We want our own tray delivery robot to rent out to restaurants. Staff load the dishes, tap a table on its screen, and it drives there and back by itself. Rented units get shoved, kicked, splashed and moved between sites. One technician must be able to change a dead battery on site with hand tools, and the spacing of the levels has to be changeable, because every menu differs. Plan on 1,000 a year, with parts and assembly under 2,800 euros each.

It carries 30 kg on three levels, 10 kg on each. Every level takes a 300 x 400 mm serving tray with 190 mm free above it. The robot has to pass a 600 mm gap between chairs, turn round in an 800 mm aisle, stay under 1.35 m so that people can see over it, and weigh under 50 kg empty so that two people can lift it into a van. Top speed is 1.2 m/s, and fully loaded it must stop within 0.8 m on freshly mopped tiles. Expect ramps of 1 in 20 and door bars up to 8 mm high.

It works a 10 hour day and should be full again within 5 hours. The dock is already settled: the robot drives in nose first and meets two sprung pads, centred 120 and 147 mm above the floor, which give 29.4 V at 7 A. It must notice chair legs, feet, glass doors and steps down, stop if it touches anybody, and have an emergency stop within easy reach. Soup from above and mop water from below mustn't get at the electrics.

# The design

The hard requirement is stopping. I plan on 430 N empty and 720 N loaded, so 73.4 kg has to stop from 1.2 m/s. At 1.2 m/s² that takes 0.6 m and 73.4 × 1.2 = 88 N at the floor. I take mopped tile at a friction of about 0.3, so the drive wheels must carry about 300 N or more when the robot is full.

**Grip that grows with the load**

To turn in the aisle I put two driven wheels on the middle of the base and steer by their speed difference. A single steered wheel would need another motor and would swing the body about a point off its centre. With the axle in the middle, the farthest corner is the rear one, about 324 mm out.

Two driven wheels need casters fore and aft, and then a rigid base can hang its drive wheels over a dip. Springing each drive wheel on its own cures that, but its load hardly changes with payload. At the empty robot's 220 N, stopping the full one would need 88 / 220 = 0.40, which wet tile doesn't give. So each side gets a rocker, with a front caster under its nose, the drive wheel behind, and the pivot 80 mm ahead of the axle. The drive wheels then carry 320 N loaded, and 88 / 320 = 0.28. A light damper calms each rocker. Its spring gives 1.1 × 18 = 20 N; more would lift the rear casters in braking.

For the motors I compare geared motors and belts with 5.5 inch hub motors. The hub motor wins on price and parts: no reducer, no belt, and its own bearings. Two at 5 N m on a 70 mm radius give 143 N, against 88 N for braking and 720 / 20 = 36 N on the ramp. The hollow 15 mm shaft is clamped on its flats. With three times the wheel's 160 N on a door bar, it sees 480 × 37.5 = 18 N m over 246 mm³, or 73 MPa.

The arms are milled from 25 mm 6061 bar and turn on 10 mm pins in polymer bushes. They swing 4.5 degrees each way, which moves the drive wheel 10 mm against the casters. The rear casters are bought with 10 mm of spring travel of their own.

**Base and mast**

The bottom plate is 4 mm S355, and four hexagon posts hold a 3 mm aluminium deck plate 242 mm above it. A welded tube frame would need a large fixture and machining after welding. Laser-cut plates need no tooling, carry their own hole positions, and serve the price at 1,000 a year.

For the levels, four corner posts would be stiffest but would block the sides. I use two slim pillars set forward, which leaves 289 mm of each 482 mm tray open behind them. The price is an overhang. 10 kg at a tray's rear edge gives 98 × 0.33 = 32 N m, so with both trays loaded that way each pillar takes 32 N m. Its core is a 52 mm wide channel of 2 mm steel, and at the lowest row of holes the stress is 32,000 / 3,200 = 10 MPa. The cores are welded to a flat tube across the deck plate, with rails and stubs running to the posts.

Each core has six rows of M5 nuts, 497 to 863 mm above the floor, so a tray, held by four screws, can move to another row. The trays are 2.5 mm aluminium, folded up at the edges. They slide in with 1 mm a side, and slotted shims fill that gap before the screws pull on the pillars.

**Shells**

Thermoformed shells have cheaper tools, but each needs trimming and glued-in bosses. I mould the shells in ABS, mostly 3 mm thick, with bosses and lapped seams in the tool, and paint the light ones. Visor and roof cover are glossy PC-ABS, which needs no paint. This puts the tooling money where customers look and wipe; the frame stays free of it. The deck and head shells are pulled upright and want draft, so the whole body leans in by 2.6 degrees. The nose gets a rubber band, since kicks and chair legs land there.

**Seeing out, keeping soup out**

A lidar needs an open slot, and a slot under a food tray invites soup. I put the slot between base and deck, 245 to 274 mm up. The front lidar sees past both sides to 53 degrees behind square. A second one looks out through a window in the rear cover and closes the circle at a distance, apart from the posts' shadows. The slot's floor is a moulded liner with raised collars round the lidar and the posts. The shoulder in front of it laps the front shell and is bedded in sealant.

Two depth cameras in the shoulder look up and outward for table edges, and two sonars cover glass. A third camera under the screen looks down 35.5 degrees and meets the floor about 1.4 m ahead, well beyond the stopping distance. A pressure-sensitive ribbon lies under the nose's rubber band.

The stop button stands on the roof. One contact drops the motor relay and the other makes the driver brake, and neither passes through the controller.

**Power and leads**

A 24 V, 25 Ah pack holds 600 Wh. At a mean 50 W, 90% of it lasts 10.8 hours. The dock's 7 A refills it in 25 / 7 = 3.6 hours, or about 4 with the taper. Two brass contacts sit at the dock's heights in the front shell and stay dead until the robot is docked. Power climbs the right pillar and data the left, each through a coupler, and no cable shows outside.

**Putting it together and taking it apart**

Mast, deck and head are built as one unit. The running gear, battery and posts go on the bottom plate, then the filled electronics shelf, the side and front shells, the skirt and the liner. The mast unit drops onto the posts with four M8 screws hidden under the mat, and the rear cover and trays go on last. Lifting it off again and removing the liner opens the electronics from above.

For a battery change, four screws and one plug free the rear cover. Two more screws free the lid, and the pack is unplugged and slides out by its handle.

**Check against the brief**

- Payload, 10 kg on each of three levels: met on stress. A tray's cheek taking all its load sees 7,550 / 73 = 103 MPa of 5052-H32's 160, and the rail behind the beam 32,000 × 158 / 231 / 313 = 70 MPa of S235's 235; sway to be tested.
- Serving tray with 190 mm above: met with the trays in the rows at 539 and 763 mm; 215 mm is the least, over the deck. Its 300 mm width has 328 mm between screw heads.
- Level spacing: met, changeable over six rows. Without the row at 800 mm, only the trays at 539 and 763 would leave all three levels their 190 mm. With the upper tray at 800 and the other at 539, there is 778 − 520 = 258 mm between them and 984 − 781 = 203 mm under the head. Any other pair of rows leaves less than 190 mm above one level.
- 600 mm gap: met, 478 mm wide. 800 mm aisle: met, about 650 mm turning circle.
- Height: met, 1,188 mm over the stop button.
- Mass: met. The estimate is 39 kg, and the 430 N I size with is 44 kg, so the brakes, strips and sensors to come may add 5 kg before the sums here change.
- Speed: the motor's 982 degrees a second on a 140 mm wheel gives 1.2 m/s with no margin, so to be tested on a low battery; if it falls short, the motors need a faster winding.
- Stopping: 0.6 m calculated, but 0.28 against 0.3 is thin, so to be tested. The 0.2 m left allows 0.17 s of reaction, which isn't shown yet. On grease at 0.2 it needs 0.83 m and misses. Down a wet ramp, 96 − 36 = 60 N is left for braking, and it needs 0.88 m. So the controller holds it to 1 m/s on ramps and near the kitchen, which cuts the longer of the two to 0.88 / 1.2² = 0.61 m.
- Ramp: met on thrust, but missed for a robot without power. There is no mechanical brake, so a robot that is switched off must stand on the level. A flat battery can strand it on a ramp, so each hub motor needs a spring-applied brake with a hand release, and the pair must stop the full robot there as well as hold it. Their torque, their room at the hubs and a release that can be reached from outside have to be worked out.
- Door bars: the travel is enough, but crossing is to be tested. At speed, lifting some 300 N by 8 mm takes 2.4 J of the 53 J available. From a standstill against the bar it won't climb. The controller then backs off for a run-up, whose speed is to be tested. I estimate a blow of about 950 N on a 40 kg caster at full speed, 2.4 times its rating. It needs a stronger one or a slower crossing, and caster life needs testing.
- Run time: 10.8 hours rests on an estimated 50 W and is only 8% over, so to be tested, and little is left for an ageing pack: below 500 / 540 = 93% of its capacity it misses, so the pack must grow. The new brakes draw power while it drives, 60% of the time: 540 / 10 = 54 W is the most it may use, so over 4 / 0.6 = 6.7 W for the pair would miss the 10 hours. Charging: about 4 hours with the electronics off. If they stay on at 37 W, some 5.6 A is left for the pack, which makes 4.5 hours before the taper, so to be tested. Dock: met, contacts at 120 and 147 mm.
- Battery change: met, with hand tools.
- Sensing: to be tested ahead, but missed behind, where the only sensor is a lidar, which sees neither clear glass nor a step down. The rear cover needs a sonar for glass and a sensor that looks down for steps, and the robot may back only as fast as it can stop short of what they find. How far they see, and so that speed, has to be worked out, and so has their wiring, as all ten poles of the rear cover's plug are taken. The posts cross the slot, and each front one hides about 6 degrees from the front lidar.
- Stop on touch: missed at the sides, at the rear and higher up. Only the foot of the nose has a contact strip, and the rear corners swing widest. The strip must run round the whole base, and deck, pillars, trays and head need strips too, all at a force to be tested. To be worked out are a higher skirt, as its sides end 44 mm up and the ribbon reaches 47.5, and strips that still let the trays change rows. The model that follows doesn't have these strips, the rear sensors or the wheel brakes yet, and all must be made before its release.
- Emergency stop: met on reach, on top of the roof at 1,188 mm. Shorted windings can't hold a ramp, so there it stays open until the wheel brakes are in.
- Spills and mop water: to be tested, but missed from below as drawn. The wheel and caster wells open into the space where the servo driver and its plugs hang, and need splash guards.
- Shoves: open. Pushed sideways at 1.1 m, the empty robot tips at about (220 × 185 + 210 × 135) / 1,100 = 63 N, as its casters stand closer in than its drive wheels, so a wider track has to be worked out. Kicks: to be tested.
- Price: not costed, and must be before release. The hub motors, the untooled frame and the unpainted black parts serve it.

design.py (build123d, millimetres) builds the pieces and their assembly, and ends with product, the parts list, where each made piece names the folder of its shop programs. Its other words: bodies: what moves as one, the first standing still; joins: how the copies of a body hold; joints: a tree, each at 0 in the pose drawn; stops: copies that meet at the end of a range; loops: pins that close a linkage; rolls: how it runs on the floor; springs: their two ends; cables: drawn only; order: each copy with the way it comes from, and how far; show: about six seconds of the product at work; along: threaded on before the wire is fixed; carries: the load of its use; yearly: how many are made in a year; spec: the ratings, loads, sizes and flows of such a product; drives: what moves each axis; tools: tool points with their payload. Part 1 of 4:

FILE: design.py
"""Restaurant tray delivery robot: differential drive on sprung hub motors, three load levels, touchscreen head."""
import math
from functools import cache

from build123d import *


SIDES = (-1, 1)
WALL, THIN_WALL, SEAM, BLEND = 3, 2.5, 0.3, 2
FAR = 300  # beyond the robot in plan

# Skin: one leaning outline runs from the skirt to the head
LEAN = 0.046  # inward, for each millimetre of height
HALF_WIDTH, WAIST_Y, SIDE_R, REAR_R = 241, -20, 900, 1500
BASE_PLAN = (0, -268, 274, 720, 88, 78)  # height at which it holds, front, rear, front radius, front and rear corner radii
DECK_PLAN = (0, -271, 274, 780, 88, 78)
HEAD_PLAN = (1000, -238, 258, 350, 98, 62)

# Base shells
SKIRT_Z, SKIRT_SIDE_Z, SKIRT_FRONT_Z, SKIRT_CHAMFER = 28, 44, 67, 6
SKIRT_STEP = ((-123, SKIRT_FRONT_Z, 14), (-98, SKIRT_SIDE_Z, 14))
BUMPER, BUMPER_AHEAD = ((35, 1.2), (41, 2.8), (SKIRT_FRONT_Z, 1)), 1.8  # height and thickness of the rubber band, whose crown is the robot's foremost part
PAD_TOP, PAD_X, PAD_Y, PAD_T = 52, 110, -176, 2
RIBBON_Z, RIBBON_T, RIBBON_END_Y, RIBBON_RELIEF = (39.5, 47.5), 1.8, -187, 2.5  # the pressure switch under the crown
RIBBON_LEAD, RIBBON_YAW, RIBBON_HOLE = (222.2, -184), 76.4, 11  # the hole passes its plug
KEEPERS, KEEPER_Z, KEEPER_LEAD = ((-230, -120), (-235, -20), (-235, 80), (-235, 180), (-222, 228), (-180, 260), (-90, 265)), 38, 2.5  # they hold its lead along the skirt
STRIP_TOP, STRIP_END_Y, STRIP_END_R = 77, -198, 5
CHANNEL_DEPTH, CHANNEL_WALL, CHANNEL_DRAFT, TAPE_T, TAPE_Z = 10, 1.6, 0.02, 1.6, (69, 74)  # behind the light strip's face
TONGUE_X = 12
SHELL_SEAM_Y, SHELL_TOP, EAR_TOP, EAR_Y = -148, 210, 240, (-208, -189)
REAR_SEAM_X = 140
TAB_L, TAB_W, FRONT_TAB_Z, REAR_TAB_Z = 8, 7, (110, 190), (100, 240)
LAP_H, LAP_T, SEAT_X, SEAT_W, SEAT_T = 8, 2, 185, 6, 1.8  # the shoulder's sealed flange and the ledge under it
HOOD_X, HOOD_Z, HOOD_OUT, HOOD_FALL = 45, 187, 22, 0.12  # over the dock receivers and the contacts' terminals
LEDGE_X, LEDGE_Z, LEDGE_FALL, SLOT_END_Y = 200, 243, 0.15, 129
CONTACT_L, CONTACT_H, CONTACT_T, CONTACT_Z, CONTACT_Y = 55, 13, 10, (120, 147), -254.5
CONTACT_SCREW_X, TERMINAL_X, TERMINAL_T = 16, 6, 0.8
DOCK_EYE_X, DOCK_EYE_Z, DOCK_EYE_D, DOCK_EYE_Y = 14, 174, 5.5, -254
SONAR_AT, SONAR_YAW, SONAR_PITCH = (131, -237, 171), 20, 22
SONAR_FLOOR_D, SONAR_CONE, SONAR_D = 24, 31, 19
SHOULDER_Z, SHOULDER_Y, FACET_X, FACET_YAW, FACET_PITCH, FACET_BLEND = 208, -250, 63, 20, 35, 200
WINDOW_L, WINDOW_H, WINDOW_Z, WINDOW_ALONG, WINDOW_BEVEL = 78, 16, 223, 79, 1.5
LINER_TOP, LINER_X = LEDGE_Z + THIN_WALL, 206

# Deck and pillars
DECK_Z, DECK_FLOOR, DECK_RIM, RIM_W, MAT_T = 274, 300, 304, 10, 2
BAY_X, BAY_REAR, BAY_R, BAY_DRAFT, BAY_BLEND = 171.5, 242, 66, 0.0175, 4
BAY = [(-BAY_X, -200), (BAY_X, -200), (BAY_X, BAY_REAR, BAY_R), (-BAY_X, BAY_REAR, BAY_R)]
PILLAR_X, PILLAR_Z, PILLAR_TOP, COVER_TOP, COVER_DEPTH = 174, 391, 956, 984, 6
COVER_GAP = (0.6, 1)  # below and above the pillar covers, for their shrinkage and warmth
PILLAR_FRONT, PILLAR_FRONT_TOP, PILLAR_REAR = -142.5, -138.5, -42
SWEEP_Z, SWEEP_R, SWEEP_FALL = 444, 85, 0.32
PILLAR_FOOT = ((17, PILLAR_Z, 24), (27, 422))
COVER_NOTCH = ((-131, PILLAR_TOP), (-113, COVER_TOP, 22))
COVER_SCREWS = ((-117, 936), (-51, 936), (-117, 798), (-121, 610), (-126, 405), (-10, 415))
TRAY_SCREW_Y, TRAY_SCREW_Z, TRAY_LEVELS = (-101, -66), (497, 539, 682, 763, 800, 863), (539, 763)
SLEEVE_X, SHIM, SHIM_T = PILLAR_X - 0.5, (53, 15), 1  # the trays slide in with this much play a side

# Trays
TRAY_X, TRAY_T, TRAY_Y, TRAY_R, TRAY_DROP = SLEEVE_X - SHIM_T, 2.5, (-235, 247), 56, 22
LIP_HALF, LIP_H = 112, 13
CHEEK = ((-172, 13, 3), (-112, 33, 12), (-56, 33, 12), (184, 12, 3))  # y, height, radius

# Head
TOP_Z, CREASE_Y, SCREEN_SLOPE, BAND_DRAFT = 1169, -100, 42.5, 18
BAND_Z, BAND_CORNER_Y, BAND_R, BAND_SLOPE = 1138, -67, 90, 38.3
ARCH_X, ARCH_R = PILLAR_X - 1, 28
UNDERSIDE = ((-FAR, 996), (-136, 982, 38), (-134, 900), (-43, 900), (-41, 1000, 60), (45, 1092, 130), (FAR, 1099))
SCREEN_W, SCREEN_H, SCREEN_DOWN = 217, 136, 90
EYE_V, EYE_W, EYE_TILT, EYE_POCKET, EYE_WINDOW = -200.5, -13, 7, (-22, -3.5), (82, 14)  # the floor camera, in the band below the glass
VISOR_RIBS = ((165, -20), (160, -100), (95, -175))
VISOR_NOSE, TOP_COVER_REAR, HEAD_FLOOR_REAR = -212.5, 250.6, 249.8  # small flats where the gates are cut off

# Running gear
# Each swing arm is a rocker with a front caster at its nose and a hub motor behind its pivot, so the drive wheels take their share of the payload:
# 220 N of the empty robot's 430 and 320 N of the loaded one's 720. The rear casters stand on the frame, and are sprung for sills of 10
PLATE_Z, PLATE_T = SKIRT_Z + WALL, 4
PLATE_TOP = PLATE_Z + PLATE_T
WHEEL_D, WHEEL_W, WHEEL_X, AXLE_Z = 140, 45, 185, 70
AXLE_D, AXLE_FLATS = 15, 12
WHEEL_WELL = [(116, -28, 4), (159, -28, 4), (159, -76, 8), (213, -76, 8), (213, 76, 8), (159, 76, 8), (159, 28, 4), (116, 28, 4)]  # motor and axle cap come out through it
CASTER_X, CASTER_Y, CASTER_H, CASTER_D, CASTER_TRAIL, CASTER_WELL = 135, 180, 70, 50, 22, 104
CASTER_PLATE, CASTER_PLATE_T, CASTER_HOLES, SEAT_PLATE_T, SEAT_SCREW_Y = 60, 2.5, 44, 6, 20
REAR_CASTER_H, LINK_Y, LINK_Z, LINK_SWING = 80, 12, 30, 17  # the link lifts the wheel by 10
ARM_X, ARM_BAR, ARM_H, ARM_Y, ARM_Z, ARM_FILLET, SWING = CASTER_X, 25, 45, (-CASTER_Y - CASTER_PLATE / 2, 64), 65, 2, 4.5  # the drive wheel moves 10 each way against the casters
PIVOT_Y, PIVOT_Z, PIVOT_D, BUSH_D, LUG_R = -80, 58, 10, 12, 12
ARM_TOP, NOSE_Y, NOSE_Z = PIVOT_Z - LUG_R + ARM_H, ARM_Y[0] + CASTER_PLATE + ARM_FILLET + 1, CASTER_H + SEAT_PLATE_T
CAP_L, CAP_T, CAP_SCREW_Y = 50, 10, 16
CLEVIS_W, CLEVIS_GAP, CLEVIS_L, CLEVIS_BASE, CLEVIS_SCREW_Y = 40, 27.6, 48, 9, 17
DOWEL_D, DOWEL_L, DOWEL_AT, DOWEL_OUT = 4, 12, (8.5, 10), 3.5
DAMPER_Y, DAMPER_Z, DAMPER_TOP, DAMPER_PIN_D, DAMPER_PIN_L, DAMPER_STROKE = 50, 77.5, 170, 8, 30, 16
DAMPER_X = ARM_X - ARM_BAR / 2 - DAMPER_PIN_L / 2
SPRING_Z, SPRING_D, SPRING_WIRE, SPRING_FREE = (92, 158), 24, 2, 84  # 20 N; more would lift the rear casters in braking
BUFFER_Y, BUFFER_D, BUFFER_H, STOP_Y, STOP_W, STOP_SCREW_Y = 40, 15, 20, 74, 22, (90, 104)
STOP_Z = ARM_TOP + ARM_Z - PLATE_TOP
TOWER_X, TOWER_T, TOWER_HALF, TOWER_FOOT, TOWER_TOP_SCREW = DAMPER_X - DAMPER_PIN_L / 2, 4, 84, (106, 73), (77, 65)
CLINCH = {4: (5.4, 7.9, 2), 5: (6.4, 8.7, 2), 6: (8.7, 11, 4)}  # self-clinching nuts: hole, body and its height
BRIDGE_STEP, BRIDGE_W, BRIDGE_SCREW = 54, 64, (72, 20)

# Frame
POST_X, POST_Y, POST_FLATS, POST_THREAD, SPIGOT_D, SPIGOT_L, SPIGOT_HOLE = 162, (-126, 105), 16, 22, 10.5, 2.5, 10.9
POST_D = POST_FLATS / math.cos(math.radians(30))
DECK_PLATE_Z, DECK_PLATE_T, KEY_HOLE, CAP_D = 277, 3, 14, 17
CORE_PLAY, CORE_TAB, CORE_TAB_Y, CORE_TAB_HOLE = 2, 8, 12, 8.5  # the deck clears the welded cores by this play; their tabs stand in holes of the beam
CORE_X, CORE_T, CORE_W, CORE_Y, CORE_TOP, CORE_DEPTH = PILLAR_X + THIN_WALL + CORE_PLAY, 2, 52, sum(TRAY_SCREW_Y) / 2, 1006, (34, 8)
CORE_SCREW_Y, CORE_HEAD_Z = (CORE_Y - 14, CORE_Y + 14), 996
RAIL_Z, RAIL_W, RAIL_H, RAIL_T, RAIL_END, RAIL_SCREW_Y = DECK_PLATE_Z + DECK_PLATE_T, 30, 15, 3, 13, (-20, 70)
BEAM_W, BEAM_T, BEAM_R, BEAM_HALF, BEAM_TOP = 60, 2, 3, 217, RAIL_Z + RAIL_H
BEAM_Y = (CORE_Y - BEAM_W / 2, CORE_Y + BEAM_W / 2)
SLEEVE_D, SLEEVE_BORE, SLEEVE_FLANGE, TRAY_HOLE = 12, 7.5, 15, 5.3  # the bore leaves each row 1.25 of play on its screws
SEAT_WINDOW = ((CORE_X - CORE_PLAY, CORE_X + CORE_DEPTH[0] + CORE_PLAY), (-112, -55))
DECK_SCREWS = [(side * 110, y) for side in SIDES for y in (-205, -10, 185)]
DECK_RIB_X, DECK_RIB_Y = (-132, -45, 45, 132), (-175, -125, 20, 95, 160)
DECK_PEG, DECK_PEG_D = (0, DECK_RIB_Y[2]), 6
CROSSBAR_Z, CROSSBAR_T, CROSSBAR_W = 1012, 3, 58
FLOOR_SCREWS = [(side * 100, CORE_Y + way * 23) for side in SIDES for way in SIDES]
ROOF_SCREWS = [(side * x, y) for side in SIDES for x, y in ((158, 95), (158, 195))]
ROOF_FRONT, ROOF_REAR, ROOF_ARM_T, ROOF_ARM_TOP, ROOF_FLANGE_X = -30, 205, 3, BAND_Z - WALL, 148
ROOF_SCREW_Z = ROOF_ARM_TOP - ROOF_ARM_T - THIN_WALL
STAY_X, STAY_W, STAY_T, STAY_DEPTH, STAY_KNEE_Y, STAY_SCREW_V, STAY_FOOT_Y, STAY_SLOT = 139, 22, 3, 18, -108, (-30, -60), (-88, -68), 9
SCREEN_EARS, SCREEN_EAR_DEPTH = [(side * 122, -SCREEN_DOWN + way * 48) for side in SIDES for way in SIDES], 11
GASKET_T, GASKET_GAP = 1.5, 1
STOP_BUTTON_Y, STOP_BUTTON_HOLE = 205, 22.3
SKIRT_SCREWS = [*((side * 203, way * 140) for side in SIDES for way in SIDES), *((0, way * 232) for way in SIDES), *((side * 88, 0) for side in SIDES)]
BRACKET_T, BRACKET_W, BRACKET_FOOT, BRACKET_Z = PLATE_T, 25, 17, (92, 150)
FRONT_BRACKETS = [Plane((side * 60, -246, 0), x_dir=(0, -1, 0)) for side in SIDES]
SIDE_BRACKETS = {side: [Plane((side * 218, way * 100, 0), x_dir=(side, 0, 0)) for way in SIDES] for side in SIDES}
BRACKETS = [*FRONT_BRACKETS, *SIDE_BRACKETS[-1], *SIDE_BRACKETS[1]]
HATCH_X, HATCH_Y, HATCH_Z, HATCH_T, HATCH_TAB_W, HATCH_FOOT_W, HATCH_FOOT = 126, 252, (62, 174), 3, 20, 30, (8, 238)  # the rear cover is the service hatch

# Electrics
BATTERY, BATTERY_PAD_T, BOX_T, BOX_SCREW, LID_SCREW = (120, 240, 85), 10, 1.5, (74, 111), (36, 135)
BATTERY_Y, BATTERY_Z, BATTERY_PLAY = 20, PLATE_TOP + BATTERY_PAD_T, 1
BOX_X = BATTERY[0] / 2 + BATTERY_PLAY + BOX_T
HANDLE_X, HANDLE_OUT, HANDLE_T, HANDLE_Z = (-56, 26), 32, 7, (64, 78)
CUSHION, CUSHION_Z, LID_Y = (90, 30, 4.5), 65, BATTERY[1] / 2 + 3  # each cushion is squeezed by a third
CLIP_H, CLIP_Y, CLIP_Z = 5.5, 40, (450, 920)
SHELF_Z, SHELF_T = 187, 3
SHELF_TOP = SHELF_Z + SHELF_T
SHELF_REAR = 216
SHELF = [(70, -218, 10), (150, -205, 10), (192, -160, 20), (192, 148, 10), (HATCH_X + HATCH_TAB_W / 2, 148, 10), (HATCH_X + HATCH_TAB_W / 2, SHELF_REAR + 10), (HATCH_X - HATCH_TAB_W / 2, SHELF_REAR + 10), (HATCH_X - HATCH_TAB_W / 2, SHELF_REAR, 5)]
FRONT_WAY, REAR_WAY, WAY_D = (132, -100), (124, 118), 40
SHELF_WAYS = [(side * x, y) for x, y in (FRONT_WAY, REAR_WAY) for side in SIDES]
RISER, RISER_D = (202, 150), 24
RISERS = [(side * RISER[0], RISER[1]) for side in SIDES]
LINER_SCREWS = [(side * x, y) for side in SIDES for x, y in ((88, -112), (88, 108))]
SHOULDER_SCREWS = [(side * x, y) for side in SIDES for x, y in ((70, -203), (178, -163))]
LIDAR_Y, LIDAR_D, LIDAR_Z, LIDAR_TOP, LIDAR_SCREW_X, LIDAR_FOOT_X = (-178, 190), 68, 214, 272, 20, 56
REAR_PANE, REAR_PANE_Y, REAR_PANE_Z, PANE_LAND = (234, 23), 254, 256.5, 3
CAMERA, CAMERA_BACK, CAMERA_SCREW_X, CAMERA_FOOT = (80, 18, 14), 20, 27, (26, 38)
PANE, HEAD_PANE, PANE_T = (88, 26), (90, 18), 2
EYE_FLANGE_W, EYE_SCREW = -24, (14, -171)
COMPUTER, COMPUTER_Y, DRIVER, DRIVER_Y, DRIVER_BASE = (116, 96, 34), -20, (112, 90, 38), 90, 5
BOARD_T, STANDOFF_H, BOARD_EDGE = 1.6, 10, 5
POWER_BOARD, POWER_AT = (96, 150), (140, 0, SHELF_Z + STANDOFF_H)
CONTROL_BOARD, CONTROL_AT = (84, 110), (-140, 0, SHELF_Z + STANDOFF_H)
HEAD_BOARD, HEAD_BOARD_AT = (90, 48), (0, CORE_Y, CROSSBAR_Z - CROSSBAR_T + STANDOFF_H)
POWER_PLUGS = {"battery": (-6, 62), "driver": (-26, 62), "dock": (-20, -66), "hatch": (18, -62), "head": (38, 52), "enable": (26, 68), "computer": (-41, -42), "control": (-41, -14.75)}
POLE_PITCH, POLE_H = 7.2, 4.2  # XT60, lying on the board
CONTROL_PLUGS = {"power": (35, -16.25), "driver": (35, 28), "computer": (35, -38), "left sonar": (-22, -48), "right sonar": (-4, -48), "dock eyes": (15, -48), "light": (-35, -30), "bumper": (-35, -14)}
HEAD_PLUGS = {"base": (36, 0), "screen": (0, -17), "stop": (0, 17)}
REAR_SEAT_Y, REAR_GEAR_Z = 248, 140
FAN, FAN_HOLES, SPEAKER_X, SPEAKER_D, SPEAKER_EARS = (60, 15), 50, 100, 50, 62
SWITCH_AT, SOCKET_AT, PANEL_Y = (114, 215), (87, 215), 256
ANTENNA, ANTENNA_AT = (70, 16, 1.5), (80, 40)
PLUGS = {"Data": (12, 4.5), "Signal": (9, 4), "Supply": (7, 6), "Motor": (20, 9), "Power": (16, 8), "Mast": (10, 7), "Hatch": (16, 6.5), "Bumper": (5, 3.5)}  # each kind's nose, wide and high
PLUG_NOSE, PLUG_BODY, SOCKET_L, SOCKET_WALL, SOCKET_EAR = 8, 14, 20, 2, 15
MAST_SOCKET_AT, HATCH_SOCKET_AT, BUMPER_SOCKET_AT = (98, 180), (52, 130), (-72, 238)


# ---------------------------------------------------------------- outlines and bodies

def outline(points, inset=0.0):
    """A closed wire through (u, v) or (u, v, corner radius), moved inward by inset."""
    spots = [Vector(p[0], p[1]) for p in points]
    hand = math.copysign(1, sum(a.cross(b).Z for a, b in zip(spots, spots[1:] + spots[:1])))
    corners = []
    for k, point in enumerate(points):
        come, go = (spots[k] - spots[k - 1]).normalized(), (spots[(k + 1) % len(spots)] - spots[k]).normalized()
        turn = math.atan2(come.cross(go).Z, come.dot(go))
        left = Vector(-come.Y - go.Y, come.X + go.X).normalized()
        tip = spots[k] + left * (hand * inset / math.cos(turn / 2))
        radius = point[2] - inset * hand * math.copysign(1, turn) if len(point) > 2 and point[2] else 0
        reach, bulge = radius * abs(math.tan(turn / 2)), math.copysign(radius * (1 / math.cos(turn / 2) - 1), turn)
        corners.append((tip - come * reach, tip + left * bulge, tip + go * reach) if radius > 0 else (tip,))
    edges = []
    for corner, following in zip(corners, corners[1:] + corners[:1]):
        if len(corner) == 3:
            edges.append(Edge.make_three_point_arc(*corner))
        if (following[0] - corner[-1]).length > 1e-6:
            edges.append(Edge.make_line(corner[-1], following[0]))
    return Wire(edges)


def drafted(points, levels, plane=Plane.XY):
    """The outline lofted through (height, inset) levels above a plane."""
    return Solid.make_loft([outline(points, inset).moved(plane.offset(height).location) for height, inset in levels], ruled=True)


def across(points, inset=0.0):
    """A (y, z) outline drawn right across the robot."""
    return Solid.extrude(Face(outline(points, inset).moved(Plane.YZ.offset(-FAR).location)), (2 * FAR, 0, 0))


def along(points, inset=0.0):
    """An (x, z) outline drawn right along the robot."""
    return Solid.extrude(Face(outline(points, inset).moved(Plane.XZ.offset(-FAR).location)), (0, -2 * FAR, 0))


def block(x=(-FAR, FAR), y=(-FAR, FAR), z=(0, 1200)):
    return Solid.make_box(x[1] - x[0], y[1] - y[0], z[1] - z[0], Plane((x[0], y[0], z[0])))


def peg(plane, d, length, draft=0.0):
    """A round that starts on a plane with diameter d and grows by its draft."""
    if not draft:
        return Solid.make_cylinder(d / 2, length, plane)
    return Solid.make_cone(d / 2, d / 2 + length * math.tan(math.radians(draft)), length, plane)


def facing(at, way):
    return Plane(at, z_dir=way)


def on_skin(edge, form=BASE_PLAN):
    """Whether an edge lies in the outer face."""
    return all(plan(form, spot.Z).distance_to(spot) < 0.05 for spot in (edge @ 0.3, edge @ 0.7))


def grid(u, v, centre=(0, 0)):
    """The four places at plus and minus u and v."""
    return [(centre[0] + a * u, centre[1] + b * v) for a in SIDES for b in SIDES]


def folded(line, t):
    """The section of a sheet of thickness t along a middle line, bent to an inside radius of t."""
    spots, left, right = [Vector(*p) for p in line], [], []
    for k, spot in enumerate(spots):
        come = (spot - spots[k - 1] if k else spots[1] - spot).normalized()
        go = (spots[k + 1] - spot).normalized() if k + 1 < len(spots) else come
        turn = math.atan2(come.cross(go).Z, come.dot(go))
        out = Vector(-come.Y - go.Y, come.X + go.X).normalized() * (t / 2 / math.cos(turn / 2))
        inside, outside = (t, 2 * t) if abs(turn) > 1e-6 else (0, 0)
        left.append(((spot + out).X, (spot + out).Y, inside if turn > 0 else outside))
        right.append(((spot - out).X, (spot - out).Y, outside if turn > 0 else inside))
    return Face(outline(left + right[::-1]))


def add_bosses(tips, screw, fill, room):
    """Cored bosses from their tips into the wall, for thread-forming screws."""
    add([peg(tip, 2 * screw, 40, 0.8) & fill for tip in tips])
    add([peg(tip, 0.82 * screw, 40, -0.5) & room for tip in tips], mode=Mode.SUBTRACT)


def well_body(seat, d, depth, wall=0.0):
    return peg(seat.offset(-wall), d + 2 * wall, depth + wall, 1)


def add_wells(seats, d, hole, wall, fill):
    """Drafted cups that sink the heads of screws below a face."""
    add([well_body(seat, d, 56, wall) & fill for seat in seats])
    add([well_body(seat, d, 60) + peg(seat.offset(-wall - 1), hole, wall + 2) for seat in seats], mode=Mode.SUBTRACT)


def drill_through(planes, d, reach=15):
    add([peg(plane.offset(-reach), d, 2 * reach) for plane in planes], mode=Mode.SUBTRACT)


def level(spots, z, way=1):
    return [facing((*spot, z), (0, 0, way)) for spot in spots]


def lead_in(mouths, d, size=0.5):
    """Chamfers the mouths of holes; each plane faces into its hole."""
    add([Solid.make_cone(d / 2 + size, d / 2, size, mouth) for mouth in mouths], mode=Mode.SUBTRACT)


def tap_blind(mouth, d, pitch, depth):
    """A blind thread along the plane's normal, with its core hole and the drill's point."""
    core, drilled = d - pitch, depth + 2 * pitch
    add(peg(mouth, d, depth), mode=Mode.SUBTRACT)
    add(peg(mouth, core, drilled), mode=Mode.SUBTRACT)
    add(Solid.make_cone(core / 2, 0, 0.3 * core, mouth.offset(drilled)), mode=Mode.SUBTRACT)


def oblong(length, width):
    return [(u * length / 2, v * width / 2, width / 2) for u, v in ((-1, -1), (1, -1), (1, 1), (-1, 1))]


def rectangle(u, v, radius=0):
    return [(u[0], v[0], radius), (u[1], v[0], radius), (u[1], v[1], radius), (u[0], v[1], radius)]


def mirrored(half):
    """The right half of an outline, from front to rear, with its left half added."""
    return [*half, *((-p[0], *p[1:]) for p in half[::-1] if p[0])]


def plan(form, z, inset=0.0):
    """The skin's outline at a height: front arc, corners, side arcs, flat sides, rear corners and rear arc."""
    base, front, rear, front_r, corner_r, rear_corner_r = form
    half, inset = HALF_WIDTH - LEAN * base, inset + LEAN * (z - base)
    nose, flank, tail = Vector(0, front + front_r), Vector(half - SIDE_R, WAIST_Y), Vector(0, rear - REAR_R)
    a, b, d = front_r - corner_r, SIDE_R - corner_r, (flank - nose).length
    corner = nose + (flank - nose).normalized().rotate(Axis.Z, math.degrees(math.acos((a * a + d * d - b * b) / (2 * a * d)))) * a
    rear_corner = tail + Vector(half - rear_corner_r, math.sqrt((REAR_R - rear_corner_r) ** 2 - (half - rear_corner_r) ** 2))
    first, second, third, side = (corner - nose).normalized(), (corner - flank).normalized(), (rear_corner - tail).normalized(), Vector(1, 0)
    flip = lambda v: Vector(-v.X, v.Y, v.Z)
    arc = lambda centre, r, u, v: [centre + w.normalized() * (r - inset) + Vector(0, 0, z) for w in (u, u + v, v)]
    right = [arc(corner, corner_r, first, second), arc(flank, SIDE_R, second, side), arc(rear_corner, rear_corner_r, side, third)]
    right.insert(2, [right[1][-1], right[2][0]])
    runs = [arc(nose, front_r, flip(first), first), *right, arc(tail, REAR_R, third, flip(third)), *([flip(p) for p in run[::-1]] for run in right[::-1])]
    return Wire([Edge.make_three_point_arc(*run) if len(run) == 3 else Edge.make_line(*run) for run in runs])


@cache
def skin(inset=0.0, form=BASE_PLAN):
    heights = (880, 1200) if form == HEAD_PLAN else (-20, 1040)
    return Solid.make_loft([plan(form, z, inset) for z in heights], ruled=True)


def skirt_wire(z, inset):
    """The skirt narrows downward from its top edge, for draft."""
    return plan(BASE_PLAN, z, inset + (LEAN + 0.02) * (SKIRT_FRONT_Z - z))


@cache
def skirt_body(inset=0.0):
    low, knee = SKIRT_Z + max(inset, 0), SKIRT_Z + SKIRT_CHAMFER + 0.4 * inset
    return Solid.make_loft([skirt_wire(low, inset + knee - low), skirt_wire(knee, inset), skirt_wire(140, inset)], ruled=True)


def ribbon_room(relief=0.0, past=0.0):
    """A strip that lies round the skirt's nose."""
    return Solid.make_loft([skirt_wire(z + way * relief, -RIBBON_T) for z, way in zip(RIBBON_Z, SIDES)], ruled=True) & block(y=(-FAR, RIBBON_END_Y + past))


def bumper_body(proud=0.0):
    return Solid.make_loft([skirt_wire(z, -t - proud).moved(Pos(0, -BUMPER_AHEAD)) for z, t in BUMPER], ruled=True)


def keeper_planes():
    """On the skirt's inner wall: x points inward, y up and z along the wall."""
    wall = skirt_wire(KEEPER_Z, WALL)
    spots = [wall.closest_points((*spot, KEEPER_Z))[0] for spot in KEEPERS]
    ways = [wall.tangent_at(spot).cross(Vector(0, 0, 1)) for spot in spots]
    ways = [way * -math.copysign(1, way.dot(spot)) for way, spot in zip(ways, spots)]
    return [Plane(spot, x_dir=way, z_dir=way.cross(Vector(0, 0, 1))) for spot, way in zip(spots, ways)]


def channel_wall(inset, lean):
    """A face of the light strip's rear wall; lean is inward for each millimetre of height."""
    return Solid.make_loft([plan(BASE_PLAN, z, inset + (lean - LEAN) * (z - STRIP_TOP)) for z in (SKIRT_FRONT_Z - 5, STRIP_TOP + 5)], ruled=True)


def light_room(grow=0.0):
    """Inside the light strip's channel, which is open below."""
    return (skin(CHANNEL_WALL - grow) - channel_wall(CHANNEL_DEPTH + grow, -CHANNEL_DRAFT)) & block(z=(SKIRT_FRONT_Z - 4, STRIP_TOP - CHANNEL_WALL + grow))


def above_skirt(gap):
    return across([(-FAR, SKIRT_FRONT_Z), *SKIRT_STEP, (FAR + 50, SKIRT_SIDE_Z), (FAR + 50, 400), (-FAR, 400)], gap)


def side_body(inset=0.0):
    """The right side of the base, with the lidar slot's ledge and end wall."""
    fall = lambda x: LEDGE_Z - LEDGE_FALL * (x - LEDGE_X) - inset
    end = lambda x: SLOT_END_Y + 0.08 * (x - LEDGE_X) + inset
    slot = along([(150, fall(150)), (FAR, fall(FAR)), (FAR, 400), (150, 400)]) & drafted([(150, -FAR), (FAR, -FAR), (FAR, end(FAR)), (150, end(150))], [(0, 0), (400, 0)])
    return skin(inset) - slot


def aimed(at, yaw, pitch, side=1):
    """A plane that looks forward, turned outward by yaw and upward by pitch."""
    yaw, pitch = math.radians(side * yaw), math.radians(pitch)
    return Plane((side * at[0], at[1], at[2]), x_dir=(math.cos(yaw), math.sin(yaw), 0), z_dir=(math.sin(yaw) * math.cos(pitch), -math.cos(yaw) * math.cos(pitch), math.sin(pitch)))


def sonar_plane(side):
    return aimed(SONAR_AT, SONAR_YAW, SONAR_PITCH, side)


def sonar_cone(side, wall=0.0):
    return peg(sonar_plane(side).offset(-wall), SONAR_FLOOR_D + 2 * wall * math.tan(math.radians(45 - SONAR_CONE / 2)), 34, SONAR_CONE)


def contact_pocket(z, wall=0.0):
    return drafted(oblong(CONTACT_L, CONTACT_H), [(-wall, -0.2 - wall), (14, -0.45 - wall)], Plane((0, CONTACT_Y, z), x_dir=(1, 0, 0), z_dir=(0, -1, 0)))


FACETS = mirrored([(FACET_X, SHOULDER_Y, FACET_BLEND), (FAR, SHOULDER_Y + (FAR - FACET_X) * math.tan(math.radians(FACET_YAW))), (FAR, 0)])


def facet_inset(z):
    return (z - SHOULDER_Z) * math.tan(math.radians(FACET_PITCH))


def window_plane(side):
    foot = Vector(FACET_X, SHOULDER_Y, WINDOW_Z) + Vector(WINDOW_ALONG, facet_inset(WINDOW_Z)).rotate(Axis.Z, FACET_YAW)
    return aimed(tuple(foot), FACET_YAW, FACET_PITCH, side)


def shoulder_body(inset=0.0, drop=0.0):
    """Its apron is flush with the front shell's top edge, so that spills run off."""
    back = inset / math.cos(math.radians(FACET_PITCH))
    return drafted(FACETS, [(z - drop, facet_inset(z) + back) for z in (SHOULDER_Z - 10, LEDGE_Z - inset)]) + block(z=(100, SHELL_TOP - inset - drop))


def sweep_z(y):
    return SWEEP_Z - SWEEP_FALL * (y - PILLAR_REAR)


def bay(inset=0.0):
    """The load bay: the deck's floor between the side walls, and its apron inside the front rim."""
    well = drafted(BAY, [(DECK_FLOOR - inset, -inset), (DECK_FLOOR + 150, -inset - 150 * BAY_DRAFT)])
    apron = Solid.extrude(Face(plan(DECK_PLAN, DECK_RIM, RIM_W - inset)).moved(Pos(0, 0, DECK_FLOOR - inset - DECK_RIM)), (0, 0, DECK_RIM - DECK_FLOOR + inset + 0.3))
    return well + (apron & across([(-FAR, DECK_FLOOR - 20), (PILLAR_FRONT + 0.2 + inset, DECK_FLOOR - 20), (PILLAR_FRONT + 0.2 + inset, 400), (-FAR, 400)]))


def deck_body(inset=0.0):
    profile = [(-FAR, 200), (-FAR, DECK_RIM), (PILLAR_FRONT, DECK_RIM), (PILLAR_FRONT_TOP, PILLAR_Z), *PILLAR_FOOT, (FAR, sweep_z(FAR)), (FAR, 200)]
    return (skin(inset, DECK_PLAN) & across(profile, inset)) - bay(inset)


PILLAR = [(PILLAR_FRONT_TOP - 0.2, 360), (PILLAR_FRONT_TOP + 0.3, 1020), (PILLAR_REAR, 1020), (PILLAR_REAR, SWEEP_Z, SWEEP_R), (80, sweep_z(80)), (80, 360)]


def above_deck():
    return across([(-FAR, PILLAR_Z), *PILLAR_FOOT, (32, 440), (32, 1100), (-FAR, 1100)], COVER_GAP[0])


@cache
def inner_cover_body(inset=0.0):
    edge = 4 + 0.4 * inset  # the bevel round the inner face
    return drafted(PILLAR, [(PILLAR_X + inset, 0.6 + edge), (PILLAR_X + edge, 0.6 + inset), (PILLAR_X + 80, inset - 0.5)], Plane.YZ)


def outer_cover_body(inset=0.0):
    return drafted(PILLAR, [(PILLAR_X - 20, inset - 0.5), (PILLAR_X + 70, inset + 0.9)], Plane.YZ) & skin(inset)


def cover_notch(gap):
    """What the outer pillar cover takes out of the head."""
    return across([(-FAR, 300), (-FAR, PILLAR_TOP), *COVER_NOTCH, (60, COVER_TOP), (60, 300)], -gap)


def above_underside(inset=0.0):
    return across([*UNDERSIDE, (FAR, 1250), (-FAR, 1250)], inset)


@cache
def head_floor_body(inset=0.0):
    arch = mirrored([(ARCH_X, 850), (ARCH_X, COVER_TOP, ARCH_R)])
    return above_underside(inset) - along(arch, -inset)


def band_z(y):
    return BAND_Z + (y - BAND_CORNER_Y) * math.tan(math.radians(BAND_SLOPE))


def below_band(inset=0.0):
    return across([(-FAR, 800), (-FAR, band_z(-FAR)), (BAND_CORNER_Y, BAND_Z, BAND_R), (FAR + 20, BAND_Z), (FAR + 20, 800)], inset)


GLASS = Plane((0, CREASE_Y, TOP_Z), x_dir=(1, 0, 0), z_dir=(0, -math.sin(math.radians(SCREEN_SLOPE)), math.cos(math.radians(SCREEN_SLOPE))))


def behind_crease(gap):
    run = Vector(BAND_CORNER_Y - CREASE_Y, BAND_Z - TOP_Z)
    return across([(CREASE_Y - run.X, TOP_Z - run.Y), (CREASE_Y + 4 * run.X, TOP_Z + 4 * run.Y), (FAR + 50, TOP_Z + 4 * run.Y), (FAR + 50, TOP_Z - run.Y)], gap)


def rim(inset):
    """The outline of the head, on the sloping top edge of the surround."""
    band = Plane((0, BAND_CORNER_Y, BAND_Z), z_dir=(0, -math.sin(math.radians(BAND_SLOPE)), math.cos(math.radians(BAND_SLOPE))))
    return (skin(inset, HEAD_PLAN) & Face.make_rect(900, 900, band)).faces()[0].outer_wire()


@cache
def visor_body(inset=0.0):
    """In the glass's own coordinates: a drafted slab whose band lands on the top edge of the surround."""
    edge = rim(SEAM)
    spots = [GLASS.to_local_coords(edge @ (k / 400)) for k in range(400)]
    spots = sorted((p for p in spots if p.Y < 35 and p.X > 0), key=lambda p: math.atan2(p.Y - 35, p.X))
    spots = [spots[round(k * (len(spots) - 1) / 12)] for k in range(1, 13)]
    nose = GLASS.to_local_coords(min((edge @ (k / 2000) for k in range(2000)), key=lambda p: p.Y))
    spots = [*(Vector(-p.X, p.Y, p.Z) for p in spots[::-1]), Vector(0, nose.Y, nose.Z), *spots]
    rail, wires = Edge.make_spline(spots, parameters=list(range(len(spots)))), []
    for height in (-inset, -70):
        inward = [Vector(-way.Y, way.X).normalized() for way in (rail.tangent_at(p) for p in spots)]
        row = [Vector(p.X, p.Y, height) + way * ((height - p.Z) * math.tan(math.radians(BAND_DRAFT)) + 1.05 * inset) for p, way in zip(spots, inward)]
        wires.append(Wire([Edge.make_spline(row, parameters=list(range(len(row)))), Edge.make_line(row[-1], row[0])]))
    return Solid.make_loft(wires, ruled=True)


def on_glass(shape):
    """A body of the robot, in the glass's own coordinates."""
    return shape.moved(GLASS.location.inverse())


EYE = Plane((0, EYE_V, EYE_W), x_dir=(1, 0, 0), z_dir=(0, -math.cos(math.radians(EYE_TILT)), math.sin(math.radians(EYE_TILT))))  # in the glass's own coordinates


def eye_pocket(wall=0.0):
    """The flat that is scooped out of the visor's band."""
    scoop = drafted(rectangle((-90, 90), EYE_POCKET, 1), [(-EYE_V - 10, 0.2 - wall), (-EYE_V + 60, -1.2 - wall)], Plane.XZ)
    return scoop & drafted(rectangle((-100, 100), (-40, 40)), [(-wall, 0), (80, 0)], EYE)


def eye_opening():
    """Both outer lenses see more than 55 degrees to each side through it."""
    return drafted(rectangle(*((-size / 2, size / 2) for size in EYE_WINDOW), 4), [(-EYE_V - 6, 0.1), (-EYE_V + 4, -0.1)], Plane.XZ.shift_origin((0, 0, EYE_W)))


def top_cover_body(inset=0.0):
    pull = lambda z: SEAM + 1.05 * inset + (z - BAND_Z) * (math.tan(math.radians(BAND_DRAFT)) - LEAN)
    return Solid.make_loft([plan(HEAD_PLAN, z, pull(z)) for z in (BAND_Z - 60, TOP_Z - inset)], ruled=True)


# ---------------------------------------------------------------- seats of screws and units

def bracket_bosses(brackets):
    return [facing(b.origin + Vector(0, 0, z), b.x_dir) for b in brackets for z in BRACKET_Z]


def cover_wells(side=1):
    """Seats of the screws that join the pillar covers: each lies as far under the outer face."""
    face = lambda y, z: HALF_WIDTH - LEAN * z - min(y - WAIST_Y, 0) ** 2 / (2 * SIDE_R)
    return [facing((side * round(face(y, z) - 15), y, z), (-side, 0, 0)) for y, z in COVER_SCREWS]


def rear_bosses():
    spots = [*grid(FAN_HOLES / 2, FAN_HOLES / 2, (0, REAR_GEAR_Z)), *grid(SPEAKER_X, SPEAKER_EARS / 2, (0, REAR_GEAR_Z)), *((HATCH_SOCKET_AT[0] + side * SOCKET_EAR, HATCH_SOCKET_AT[1] + SOCKET_L / 2) for side in SIDES)]
    return [facing((x, REAR_SEAT_Y, z), (0, 1, 0)) for x, z in spots]


def rear_plane(x, z, y=PANEL_Y):
    return Plane((x, y, z), x_dir=(-1, 0, 0), z_dir=(0, 1, 0))


def switch_panel(wall=0.0):
    """The flat, sunk panel of the main switch and the charging socket."""
    return drafted(rectangle((-29, 29), (-14, 14), 5), [(-wall, -wall), (16, -wall - 0.6)], rear_plane((SWITCH_AT[0] + SOCKET_AT[0]) / 2 + 2, SWITCH_AT[1]))


def pane_seat(wall=0.0):
    """The sunk seat of the rear lidar's window."""
    return drafted(rectangle((-REAR_PANE[0] / 2, REAR_PANE[0] / 2), (-REAR_PANE[1] / 2, REAR_PANE[1] / 2), 5), [(-wall, -0.4 - wall), (16, -0.9 - wall)], rear_plane(0, REAR_PANE_Z, REAR_PANE_Y))


def camera_foot(side):
    """On the shelf, where the plane of the camera's back meets it; y points to the rear."""
    back = window_plane(side).offset(-CAMERA_BACK)
    return Plane(back.origin - back.y_dir * ((back.origin.Z - SHELF_TOP) / back.y_dir.Z), x_dir=back.x_dir, z_dir=(0, 0, 1))


def camera_foot_screws():
    return [tuple(camera_foot(side).from_local_coords((0, y)))[:2] for side in SIDES for y in CAMERA_FOOT]


def board_holes(size, centre=(0, 0)):
    return grid(size[0] / 2 - BOARD_EDGE, size[1] / 2 - BOARD_EDGE, centre)


def unit_holes(size, y):
    return grid(size[0] / 2 + 4, size[1] / 2 - 10, (0, y))


POSTS = [(side * POST_X, y) for side in SIDES for y in POST_Y]
CASTERS = grid(CASTER_X, CASTER_Y)
CLEVIS_SCREWS = grid(ARM_X, CLEVIS_SCREW_Y, (0, PIVOT_Y))
FRONT_CASTER_SCREWS, REAR_CASTER_SCREWS = ([spot for centre in CASTERS[end::2] for spot in grid(CASTER_HOLES / 2, CASTER_HOLES / 2, centre)] for end in (0, 1))
BRIDGE_SCREWS = [spot for centre in CASTERS[1::2] for spot in grid(*BRIDGE_SCREW, centre)]
SEAT_SCREWS = grid(ARM_X, SEAT_SCREW_Y, (0, -CASTER_Y))
DOWELS = [(side * ARM_X + way * DOWEL_AT[0], PIVOT_Y + way * DOWEL_AT[1]) for side in SIDES for way in SIDES]
RAIL_SCREWS = [(side * POST_X, y) for side in SIDES for y in RAIL_SCREW_Y]
HATCH_FOOT_SCREWS = [(side * HATCH_X + way * HATCH_FOOT[0], HATCH_FOOT[1]) for side in SIDES for way in SIDES]
HATCH_WELLS = [facing((side * HATCH_X, HATCH_Y + THIN_WALL, z), (0, 1, 0)) for z in HATCH_Z for side in SIDES]
STOP_SCREWS = [(side * ARM_X, y) for side in SIDES for y in STOP_SCREW_Y]
PLATE_M6 = BRIDGE_SCREWS + grid(*TOWER_FOOT)
BOX_SCREWS = grid(*BOX_SCREW, (0, BATTERY_Y)) + grid(*LID_SCREW, (0, BATTERY_Y))
PLATE_M4 = STOP_SCREWS + HATCH_FOOT_SCREWS + BOX_SCREWS + [(side * ARM_X, BUFFER_Y) for side in SIDES]
BRACKET_SCREWS = [tuple(b.origin - b.x_dir * BRACKET_FOOT)[:2] for b in BRACKETS]
LIDAR_FOOT_SCREWS = [(side * LIDAR_FOOT_X, y) for y in LIDAR_Y for side in SIDES]
SHELF_STANDOFFS = [*board_holes(POWER_BOARD, POWER_AT), *board_holes(CONTROL_BOARD, CONTROL_AT)]
MAST_SOCKET_SCREWS = [(side * MAST_SOCKET_AT[0] + way * SOCKET_EAR, MAST_SOCKET_AT[1] - SOCKET_L / 2) for side in SIDES for way in SIDES]
UNIT_SCREWS = unit_holes(COMPUTER, COMPUTER_Y) + LIDAR_FOOT_SCREWS + camera_foot_screws() + MAST_SOCKET_SCREWS
SHELF_NUTS = LINER_SCREWS + UNIT_SCREWS
STAY_SCREWS = [(side * STAY_X, y) for side in SIDES for y in STAY_FOOT_Y]
VISOR_SCREWS = [(side * STAY_X, v) for side in SIDES for v in STAY_SCREW_V]
TRAY_SCREWS = [facing((side * SLEEVE_X, y, z), (-side, 0, 0)) for side in SIDES for z in TRAY_SCREW_Z for y in TRAY_SCREW_Y]
CONTACT_SCREWS = [facing((side * CONTACT_SCREW_X, CONTACT_Y + THIN_WALL, z), (0, 1, 0)) for z in CONTACT_Z for side in SIDES]
CONTACTS = [Plane((0, CONTACT_Y, z), x_dir=(1, 0, 0), z_dir=(0, -1, 0)) for z in CONTACT_Z]
TERMINALS = [Plane(contact.origin, x_dir=(1, 0, 0), z_dir=(0, 1, 0)) for contact in CONTACTS]
CLIPS = [*(Plane((side * BOX_X, CLIP_Y, AXLE_Z + CLIP_Y), x_dir=(0, 1, 1), z_dir=(side, 0, 0)) for side in SIDES), *(Plane((side * (CORE_X + CORE_T), CORE_Y, z), x_dir=(0, 0, 1), z_dir=(side, 0, 0)) for side in SIDES for z in CLIP_Z)]
LINER_WELLS, ROOF_WELLS = level(LINER_SCREWS, SHELF_TOP + 2), level(ROOF_SCREWS, ROOF_SCREW_Z, -1)
EYE_SCREWS = [(side * EYE_SCREW[0], EYE_SCREW[1]) for side in SIDES]
HEAD_EYE = Plane(GLASS.location * EYE.location)
CAMERAS = [window_plane(-1).offset(-CAMERA_BACK), Plane(window_plane(1).offset(-CAMERA_BACK).location * Rot(0, 0, 180)), HEAD_EYE.offset(-CAMERA_BACK)]
RIBBON_EXIT = aimed((*RIBBON_LEAD, sum(RIBBON_Z) / 2), RIBBON_YAW, 0, -1)

# Self-clinching nuts: name -> thread, and for each the piece and the face that it stands on
NUTS = {
    "Frame nut": (6, [*(("Bottom plate-1", seat) for seat in level(PLATE_M6, PLATE_Z, -1)), *((f"Caster bridge-{1 + (seat.origin.X > 0)}", seat) for seat in level(REAR_CASTER_SCREWS, REAR_CASTER_H + PLATE_T)),
                      *(("Crossbar-1", facing((side * (CORE_X - ROOF_ARM_T - CROSSBAR_T), y, CORE_HEAD_Z), (-side, 0, 0))) for side in SIDES for y in CORE_SCREW_Y)]),
    "Sheet nut": (4, [*(("Shelf-1", seat) for seat in level(SHELF_NUTS, SHELF_Z, -1) + [well.offset(-THIN_WALL - SHELF_T).reverse() for well in HATCH_WELLS[2:]]),
                      *(("Crossbar-1", seat) for seat in level(STAY_SCREWS, CROSSBAR_Z - CROSSBAR_T, -1))]),
    "Tray nut": (5, [(f"Pillar core-{1 + (seat.origin.X > 0)}", seat.offset(SLEEVE_X - CORE_X - CORE_T).reverse()) for seat in TRAY_SCREWS]),
}


def mouth(at, way, up=(0, 0, 1)):
    return Plane(at, x_dir=Vector(up).cross(Vector(way)), z_dir=way)


def socket_rise(kind):
    return PLUGS[kind][1] / 2 + SOCKET_WALL


def screen_back(u):
    return mouth(GLASS.from_local_coords((u, -SCREEN_DOWN, -WALL - GASKET_GAP - 12)), -GLASS.z_dir, GLASS.y_dir)


HANDS = {-1: "left", 1: "right"}
COMPUTER_PLACE, DRIVER_PLACE, BATTERY_PLACE = Pos(0, COMPUTER_Y, SHELF_TOP), Pos(0, DRIVER_Y, SHELF_Z) * Rot(0, 180, 0), Pos(0, BATTERY_Y, BATTERY_Z)  # the driver hangs under the shelf
COMPUTER_PLUG_Z, DRIVER_PLUG_Z = SHELF_TOP + 14, SHELF_Z - 18

# Sockets: name -> the kind of plug, the piece that takes it, and the socket's mouth
SOCKETS = {
    **{name: (kind, "Computer-1", mouth((x, COMPUTER_Y + way * COMPUTER[1] / 2, COMPUTER_PLUG_Z), (0, way, 0))) for name, kind, x, way in (
        ("control", "Signal", -44, -1), ("left camera", "Data", -23, -1), ("front lidar", "Data", 0, -1), ("right camera", "Data", 23, -1), ("computer supply", "Supply", 44, -1),
        ("speakers", "Signal", -44, 1), ("base data", "Data", -23, 1), ("rear lidar", "Data", 0, 1))},
    **{f"{HANDS[side]} motor": ("Motor", "Servo driver-1", mouth((side * 30, DRIVER_Y + DRIVER[1] / 2, DRIVER_PLUG_Z), (0, 1, 0))) for side in SIDES},
    **{name: (kind, "Servo driver-1", mouth((side * (DRIVER[0] / 2 - 1), y, DRIVER_PLUG_Z), (side, 0, 0))) for name, kind, side, y in (("driver power", "Power", 1, REAR_WAY[1]), ("enable", "Supply", 1, 94), ("CAN", "Signal", -1, REAR_WAY[1]))},
    "battery": ("Power", "Battery-1", mouth((44, BATTERY_Y + BATTERY[1] / 2, BATTERY_Z + sum(HANDLE_Z) / 2), (0, 1, 0))),
    **{name: (kind, "Touchscreen-1", screen_back(u)) for name, kind, u in (("screen data", "Data", -40), ("screen supply", "Supply", 0), ("head camera", "Data", 40))},
    **{name: (kind, f"{kind} socket-1", mouth((side * MAST_SOCKET_AT[0], MAST_SOCKET_AT[1], SHELF_TOP + socket_rise(kind)), (0, 1, 0))) for name, kind, side in (("mast data", "Data", -1), ("mast power", "Mast", 1))},
    "hatch": ("Hatch", "Hatch socket-1", mouth((HATCH_SOCKET_AT[0], REAR_SEAT_Y - socket_rise("Hatch"), HATCH_SOCKET_AT[1]), (0, 0, -1), (0, -1, 0))),
    "bumper": ("Bumper", "Bumper socket-1", mouth((*BUMPER_SOCKET_AT, PLATE_TOP + socket_rise("Bumper")), (1, 0, 0))),  # inside the service hatch
}

def cut_running_gear(z):
    """The openings for wheels and casters, in bottom plate and belly pan alike."""
    drill_through(level(CASTERS, z), CASTER_WELL, 3)
    for side in SIDES:
        add(drafted([(side * x, y, r) for x, y, r in WHEEL_WELL], [(z - 3, 0), (z + 3, 0)]), mode=Mode.SUBTRACT)


# ---------------------------------------------------------------- shells

def make_skirt():
    with BuildPart() as skirt:
        add(skirt_body())
        add(skirt_body(WALL), mode=Mode.SUBTRACT)
        add(above_skirt(0), mode=Mode.SUBTRACT)
        cut_running_gear(SKIRT_Z + 1)
        drill_through(level(POSTS, SKIRT_Z), 15.5, 4)
        drill_through(level(CLEVIS_SCREWS + PLATE_M6, SKIRT_Z), 13, 4)
        drill_through(level(BRACKET_SCREWS, SKIRT_Z), 11, 4)
        drill_through(level(PLATE_M4, SKIRT_Z), 7, 4)
        drill_through(level(SKIRT_SCREWS, SKIRT_Z), 5.5, 4)
        drill_through([RIBBON_EXIT], RIBBON_HOLE, 5)
        for keeper in keeper_planes():
            foot = Plane(keeper.origin, x_dir=keeper.x_dir, z_dir=(0, 0, 1))
            rib = drafted(rectangle((-1.5, KEEPER_LEAD + 3), (-0.9, 0.9)), [(PLATE_Z - KEEPER_Z - 1, 0), (3, 0.15)], foot) & skirt_body(1)
            add(rib - drafted(rectangle((1.3, 1.3 + KEEPER_LEAD), (-2, 2)), [(-KEEPER_LEAD / 2, 0.05), (4, -0.05)], foot))
    return skirt.part


def make_bumper():
    """One rubber band round the nose, with a raised pad on each corner. Its crown is hollow and bears on the ribbon switch alone."""
    with BuildPart() as bumper:
        add(bumper_body())
        add([bumper_body(PAD_T) & block(sorted((side * PAD_X, side * FAR)), (-FAR, PAD_Y), (0, PAD_TOP)) for side in SIDES])
        add(skirt_body(), mode=Mode.SUBTRACT)
        add(above_skirt(-SEAM) + block(y=(SKIRT_STEP[1][0], FAR)), mode=Mode.SUBTRACT)
        add(ribbon_room(RIBBON_RELIEF, 8), mode=Mode.SUBTRACT)
    return bumper.part


def make_light_diffuser():
    """A channel whose rear wall carries the LED tape, facing forward across a mixing gap."""
    with BuildPart() as diffuser:
        add(skin(-0.5) - channel_wall(CHANNEL_DEPTH + CHANNEL_WALL, CHANNEL_DRAFT))
        add(across([(-FAR, SKIRT_FRONT_Z + SEAM), (STRIP_END_Y, SKIRT_FRONT_Z + SEAM), (STRIP_END_Y, STRIP_TOP, STRIP_END_R), (-FAR, STRIP_TOP)]), mode=Mode.INTERSECT)
        add(light_room(), mode=Mode.SUBTRACT)
    return diffuser.part


TONGUE_Y = BASE_PLAN[1] + LEAN * STRIP_TOP + CHANNEL_DEPTH + CHANNEL_WALL + 0.4 + THIN_WALL / 2


def make_front_shell():
    low, rear = SKIRT_FRONT_Z + SEAM, SHELL_SEAM_Y - SEAM
    profile = [(-FAR, STRIP_TOP), (STRIP_END_Y + SEAM, STRIP_TOP, STRIP_END_R), (STRIP_END_Y + SEAM, low), (rear, low), (rear, EAR_TOP), (EAR_Y[1], EAR_TOP, 6), (EAR_Y[0], SHELL_TOP, 16), (-FAR, SHELL_TOP)]
    with BuildPart() as shell:
        add(skin() - skin(WALL))
        add(across(profile), mode=Mode.INTERSECT)
        fillet(shell.edges().filter_by(lambda e: e.bounding_box().min.Z > SHELL_TOP - 1 and on_skin(e)), BLEND)
        face = BASE_PLAN[1] + LEAN * STRIP_TOP
        front, back = TONGUE_Y - THIN_WALL / 2, TONGUE_Y + THIN_WALL / 2
        tongue = [(face + 2, STRIP_TOP), (front, STRIP_TOP), (front, low), (back, low), (back, STRIP_TOP + 2.5), (face + 2, STRIP_TOP + 2.7)]
        add(across(tongue) & block((-TONGUE_X, TONGUE_X)))  # backs the light strip
        for side in SIDES:
            add(sonar_cone(side, THIN_WALL) & skin(1))
            add(sonar_cone(side), mode=Mode.SUBTRACT)
            drill_through([sonar_plane(side)], SONAR_D, 4)
            eye = facing((side * DOCK_EYE_X, DOCK_EYE_Y, DOCK_EYE_Z), (0, -1, 0))
            add(peg(eye, DOCK_EYE_D + 4, 12, 1) & skin(1))
            drill_through([eye], DOCK_EYE_D)
        for z in CONTACT_Z:
            add(contact_pocket(z, THIN_WALL) & skin(1))
            add(contact_pocket(z), mode=Mode.SUBTRACT)
        drill_through(CONTACT_SCREWS, 3.6, 4)
        add([drafted(oblong(3 * TERMINAL_X + 1, 8), [(-1, 0), (4, 0)], terminal) for terminal in TERMINALS], mode=Mode.SUBTRACT)
        add_bosses(bracket_bosses(FRONT_BRACKETS), 3.5, skin(1), skin(THIN_WALL))
        seat = SHELL_TOP - LAP_H
        ledge = Solid.make_loft([plan(BASE_PLAN, z, WALL + SEAT_W) for z in (seat - 5, seat + 5)], ruled=True)
        add((skin(1) - ledge) & drafted(rectangle((-SEAT_X, SEAT_X), (seat - SEAT_T, seat)), [(-BASE_PLAN[1], -0.1), (-EAR_Y[0], 0.5)], Plane.XZ))  # carries the shoulder and closes the joint under its sealant
        eave, root = HOOD_Z - HOOD_FALL * HOOD_X, BASE_PLAN[1] + LEAN * HOOD_Z
        hood = mirrored([(0, HOOD_Z), (HOOD_X, eave), (HOOD_X, eave + SEAT_T), (0, HOOD_Z + SEAT_T)])
        add(drafted(hood, [(-root, 0), (-root - HOOD_OUT, 0.25)], Plane.XZ) & skin(1))
    return shell.part


def seam_tabs():
    """Ribs of the right shell that reach behind the front shell and the rear cover, and keep the seams flush."""
    tabs = []
    for z in FRONT_TAB_Z:
        x = HALF_WIDTH - LEAN * z - (SHELL_SEAM_Y - WAIST_Y) ** 2 / (2 * SIDE_R) - WALL
        rib = drafted(rectangle((SHELL_SEAM_Y - TAB_L, SHELL_SEAM_Y + 1.5 * TAB_L), (z - 0.9, z + 0.9)), [(x - TAB_W, 0.2), (x + 6, 0)], Plane.YZ)
        tabs.append((rib & skin(1)) - (block(y=(-FAR, SHELL_SEAM_Y)) - skin(WALL + SEAM)))
    for z in REAR_TAB_Z:
        seam, y = REAR_SEAM_X + SEAM, BASE_PLAN[2] - LEAN * z - REAR_SEAM_X ** 2 / (2 * REAR_R) - WALL - SEAM - 0.1
        rib = drafted(rectangle((y - TAB_W, y + 3), (z - 0.9, z + 0.9)), [(seam - TAB_L, 0.25), (seam + 60, -0.35)], Plane.YZ)
        tabs.append((rib & skin(1)) - drafted([(seam - 20, y - 0.5), (seam, y), (seam, FAR), (seam - 20, FAR)], [(z - 5, 0), (z + 5, 0)]))
    return tabs


@cache
def make_right_shell():
    with BuildPart() as shell:
        add(side_body() - side_body(WALL))
        add(block((REAR_SEAM_X + SEAM, FAR), (SHELL_SEAM_Y, FAR), (0, DECK_Z - SEAM)), mode=Mode.INTERSECT)
        add(above_skirt(SEAM), mode=Mode.INTERSECT)
        add(block((0, LEDGE_X), (-FAR, SLOT_END_Y + 20)), mode=Mode.SUBTRACT)
        fillet(shell.edges().filter_by(lambda e: e.bounding_box().min.Z > SHELL_TOP and e.center().Z < DECK_Z - 1 and on_skin(e)), BLEND)
        add_bosses(bracket_bosses(SIDE_BRACKETS[1]), 3.5, skin(1), skin(THIN_WALL))
        add(seam_tabs())
    return shell.part


def make_rear_cover():
    with BuildPart() as cover:
        add(skin() - skin(WALL))
        add(block((-REAR_SEAM_X, REAR_SEAM_X), (0, FAR), (SKIRT_SIDE_Z + SEAM, DECK_Z - SEAM)), mode=Mode.INTERSECT)
        add(pane_seat(2) & skin(1))
        add(pane_seat(), mode=Mode.SUBTRACT)
        with BuildSketch(rear_plane(0, REAR_PANE_Z, REAR_PANE_Y)):
            RectangleRounded(*(size - 2 * PANE_LAND for size in REAR_PANE), 2)
        extrude(amount=-4, mode=Mode.SUBTRACT)
        add_wells(HATCH_WELLS, 9, 5, THIN_WALL, skin(1))
        add(switch_panel(2) & skin(1))
        add(switch_panel(), mode=Mode.SUBTRACT)
        with BuildSketch(rear_plane(*SWITCH_AT)):
            Rectangle(19.2, 13)  # cut-out for a 21 x 15 rocker switch
        with BuildSketch(rear_plane(*SOCKET_AT)):
            Circle(4.1)
        extrude(amount=-4, mode=Mode.SUBTRACT)
        with BuildSketch(rear_plane(0, REAR_GEAR_Z)):  # grilles of fan and speakers
            with GridLocations(SPEAKER_X, 8, 3, 5):
                SlotOverall(38, 4)
        extrude(amount=20, mode=Mode.SUBTRACT)
        add_bosses(rear_bosses(), 3.5, skin(1), skin(2))
    return cover.part


def make_shoulder():
    with BuildPart() as shoulder:
        add(shoulder_body() - (shoulder_body(WALL) & (skin(WALL + SEAM + LAP_T) + shoulder_body(drop=LAP_H))))  # the flange laps the front shell, and is bedded in sealant from seam to seam
        add(skin(WALL + SEAM) & block(y=(-FAR, SHELL_SEAM_Y - SEAM), z=(150, 300)), mode=Mode.INTERSECT)
        for side in SIDES:
            add(drafted(oblong(WINDOW_L, WINDOW_H), [(-WALL - 0.5, WINDOW_BEVEL / 6), (1, -WINDOW_BEVEL * 4 / 3)], window_plane(side)), mode=Mode.SUBTRACT)
        add(drafted(rectangle((-LIDAR_FOOT_X - 6, LIDAR_FOOT_X + 6), (-217, 0), 20), [(LEDGE_Z - 5, 0), (LEDGE_Z + 1, 0)]), mode=Mode.SUBTRACT)  # round the lidar and its screws
        for tip in level(SHOULDER_SCREWS, LEDGE_Z - 9):
            add(peg(tip, 6, 8, 1))
            drill_through([tip], 2.3)
    return shoulder.part


def pane(size, radius):
    with BuildPart() as window:
        with BuildSketch():
            RectangleRounded(*size, radius)
        extrude(amount=PANE_T)
    return window.part


def make_camera_window():
    return pane(PANE, 6)


def make_head_window():
    return pane(HEAD_PANE, 6)


def make_lidar_window():
    return pane(REAR_PANE, 5)


def liner_wall(inset=0.0):
    return drafted(rectangle((-LEDGE_X + 1, LEDGE_X - 1), (SLOT_END_Y - 4.5, SLOT_END_Y - 1.5)), [(LEDGE_Z + 1, inset), (DECK_Z + 2, inset + 0.55)])
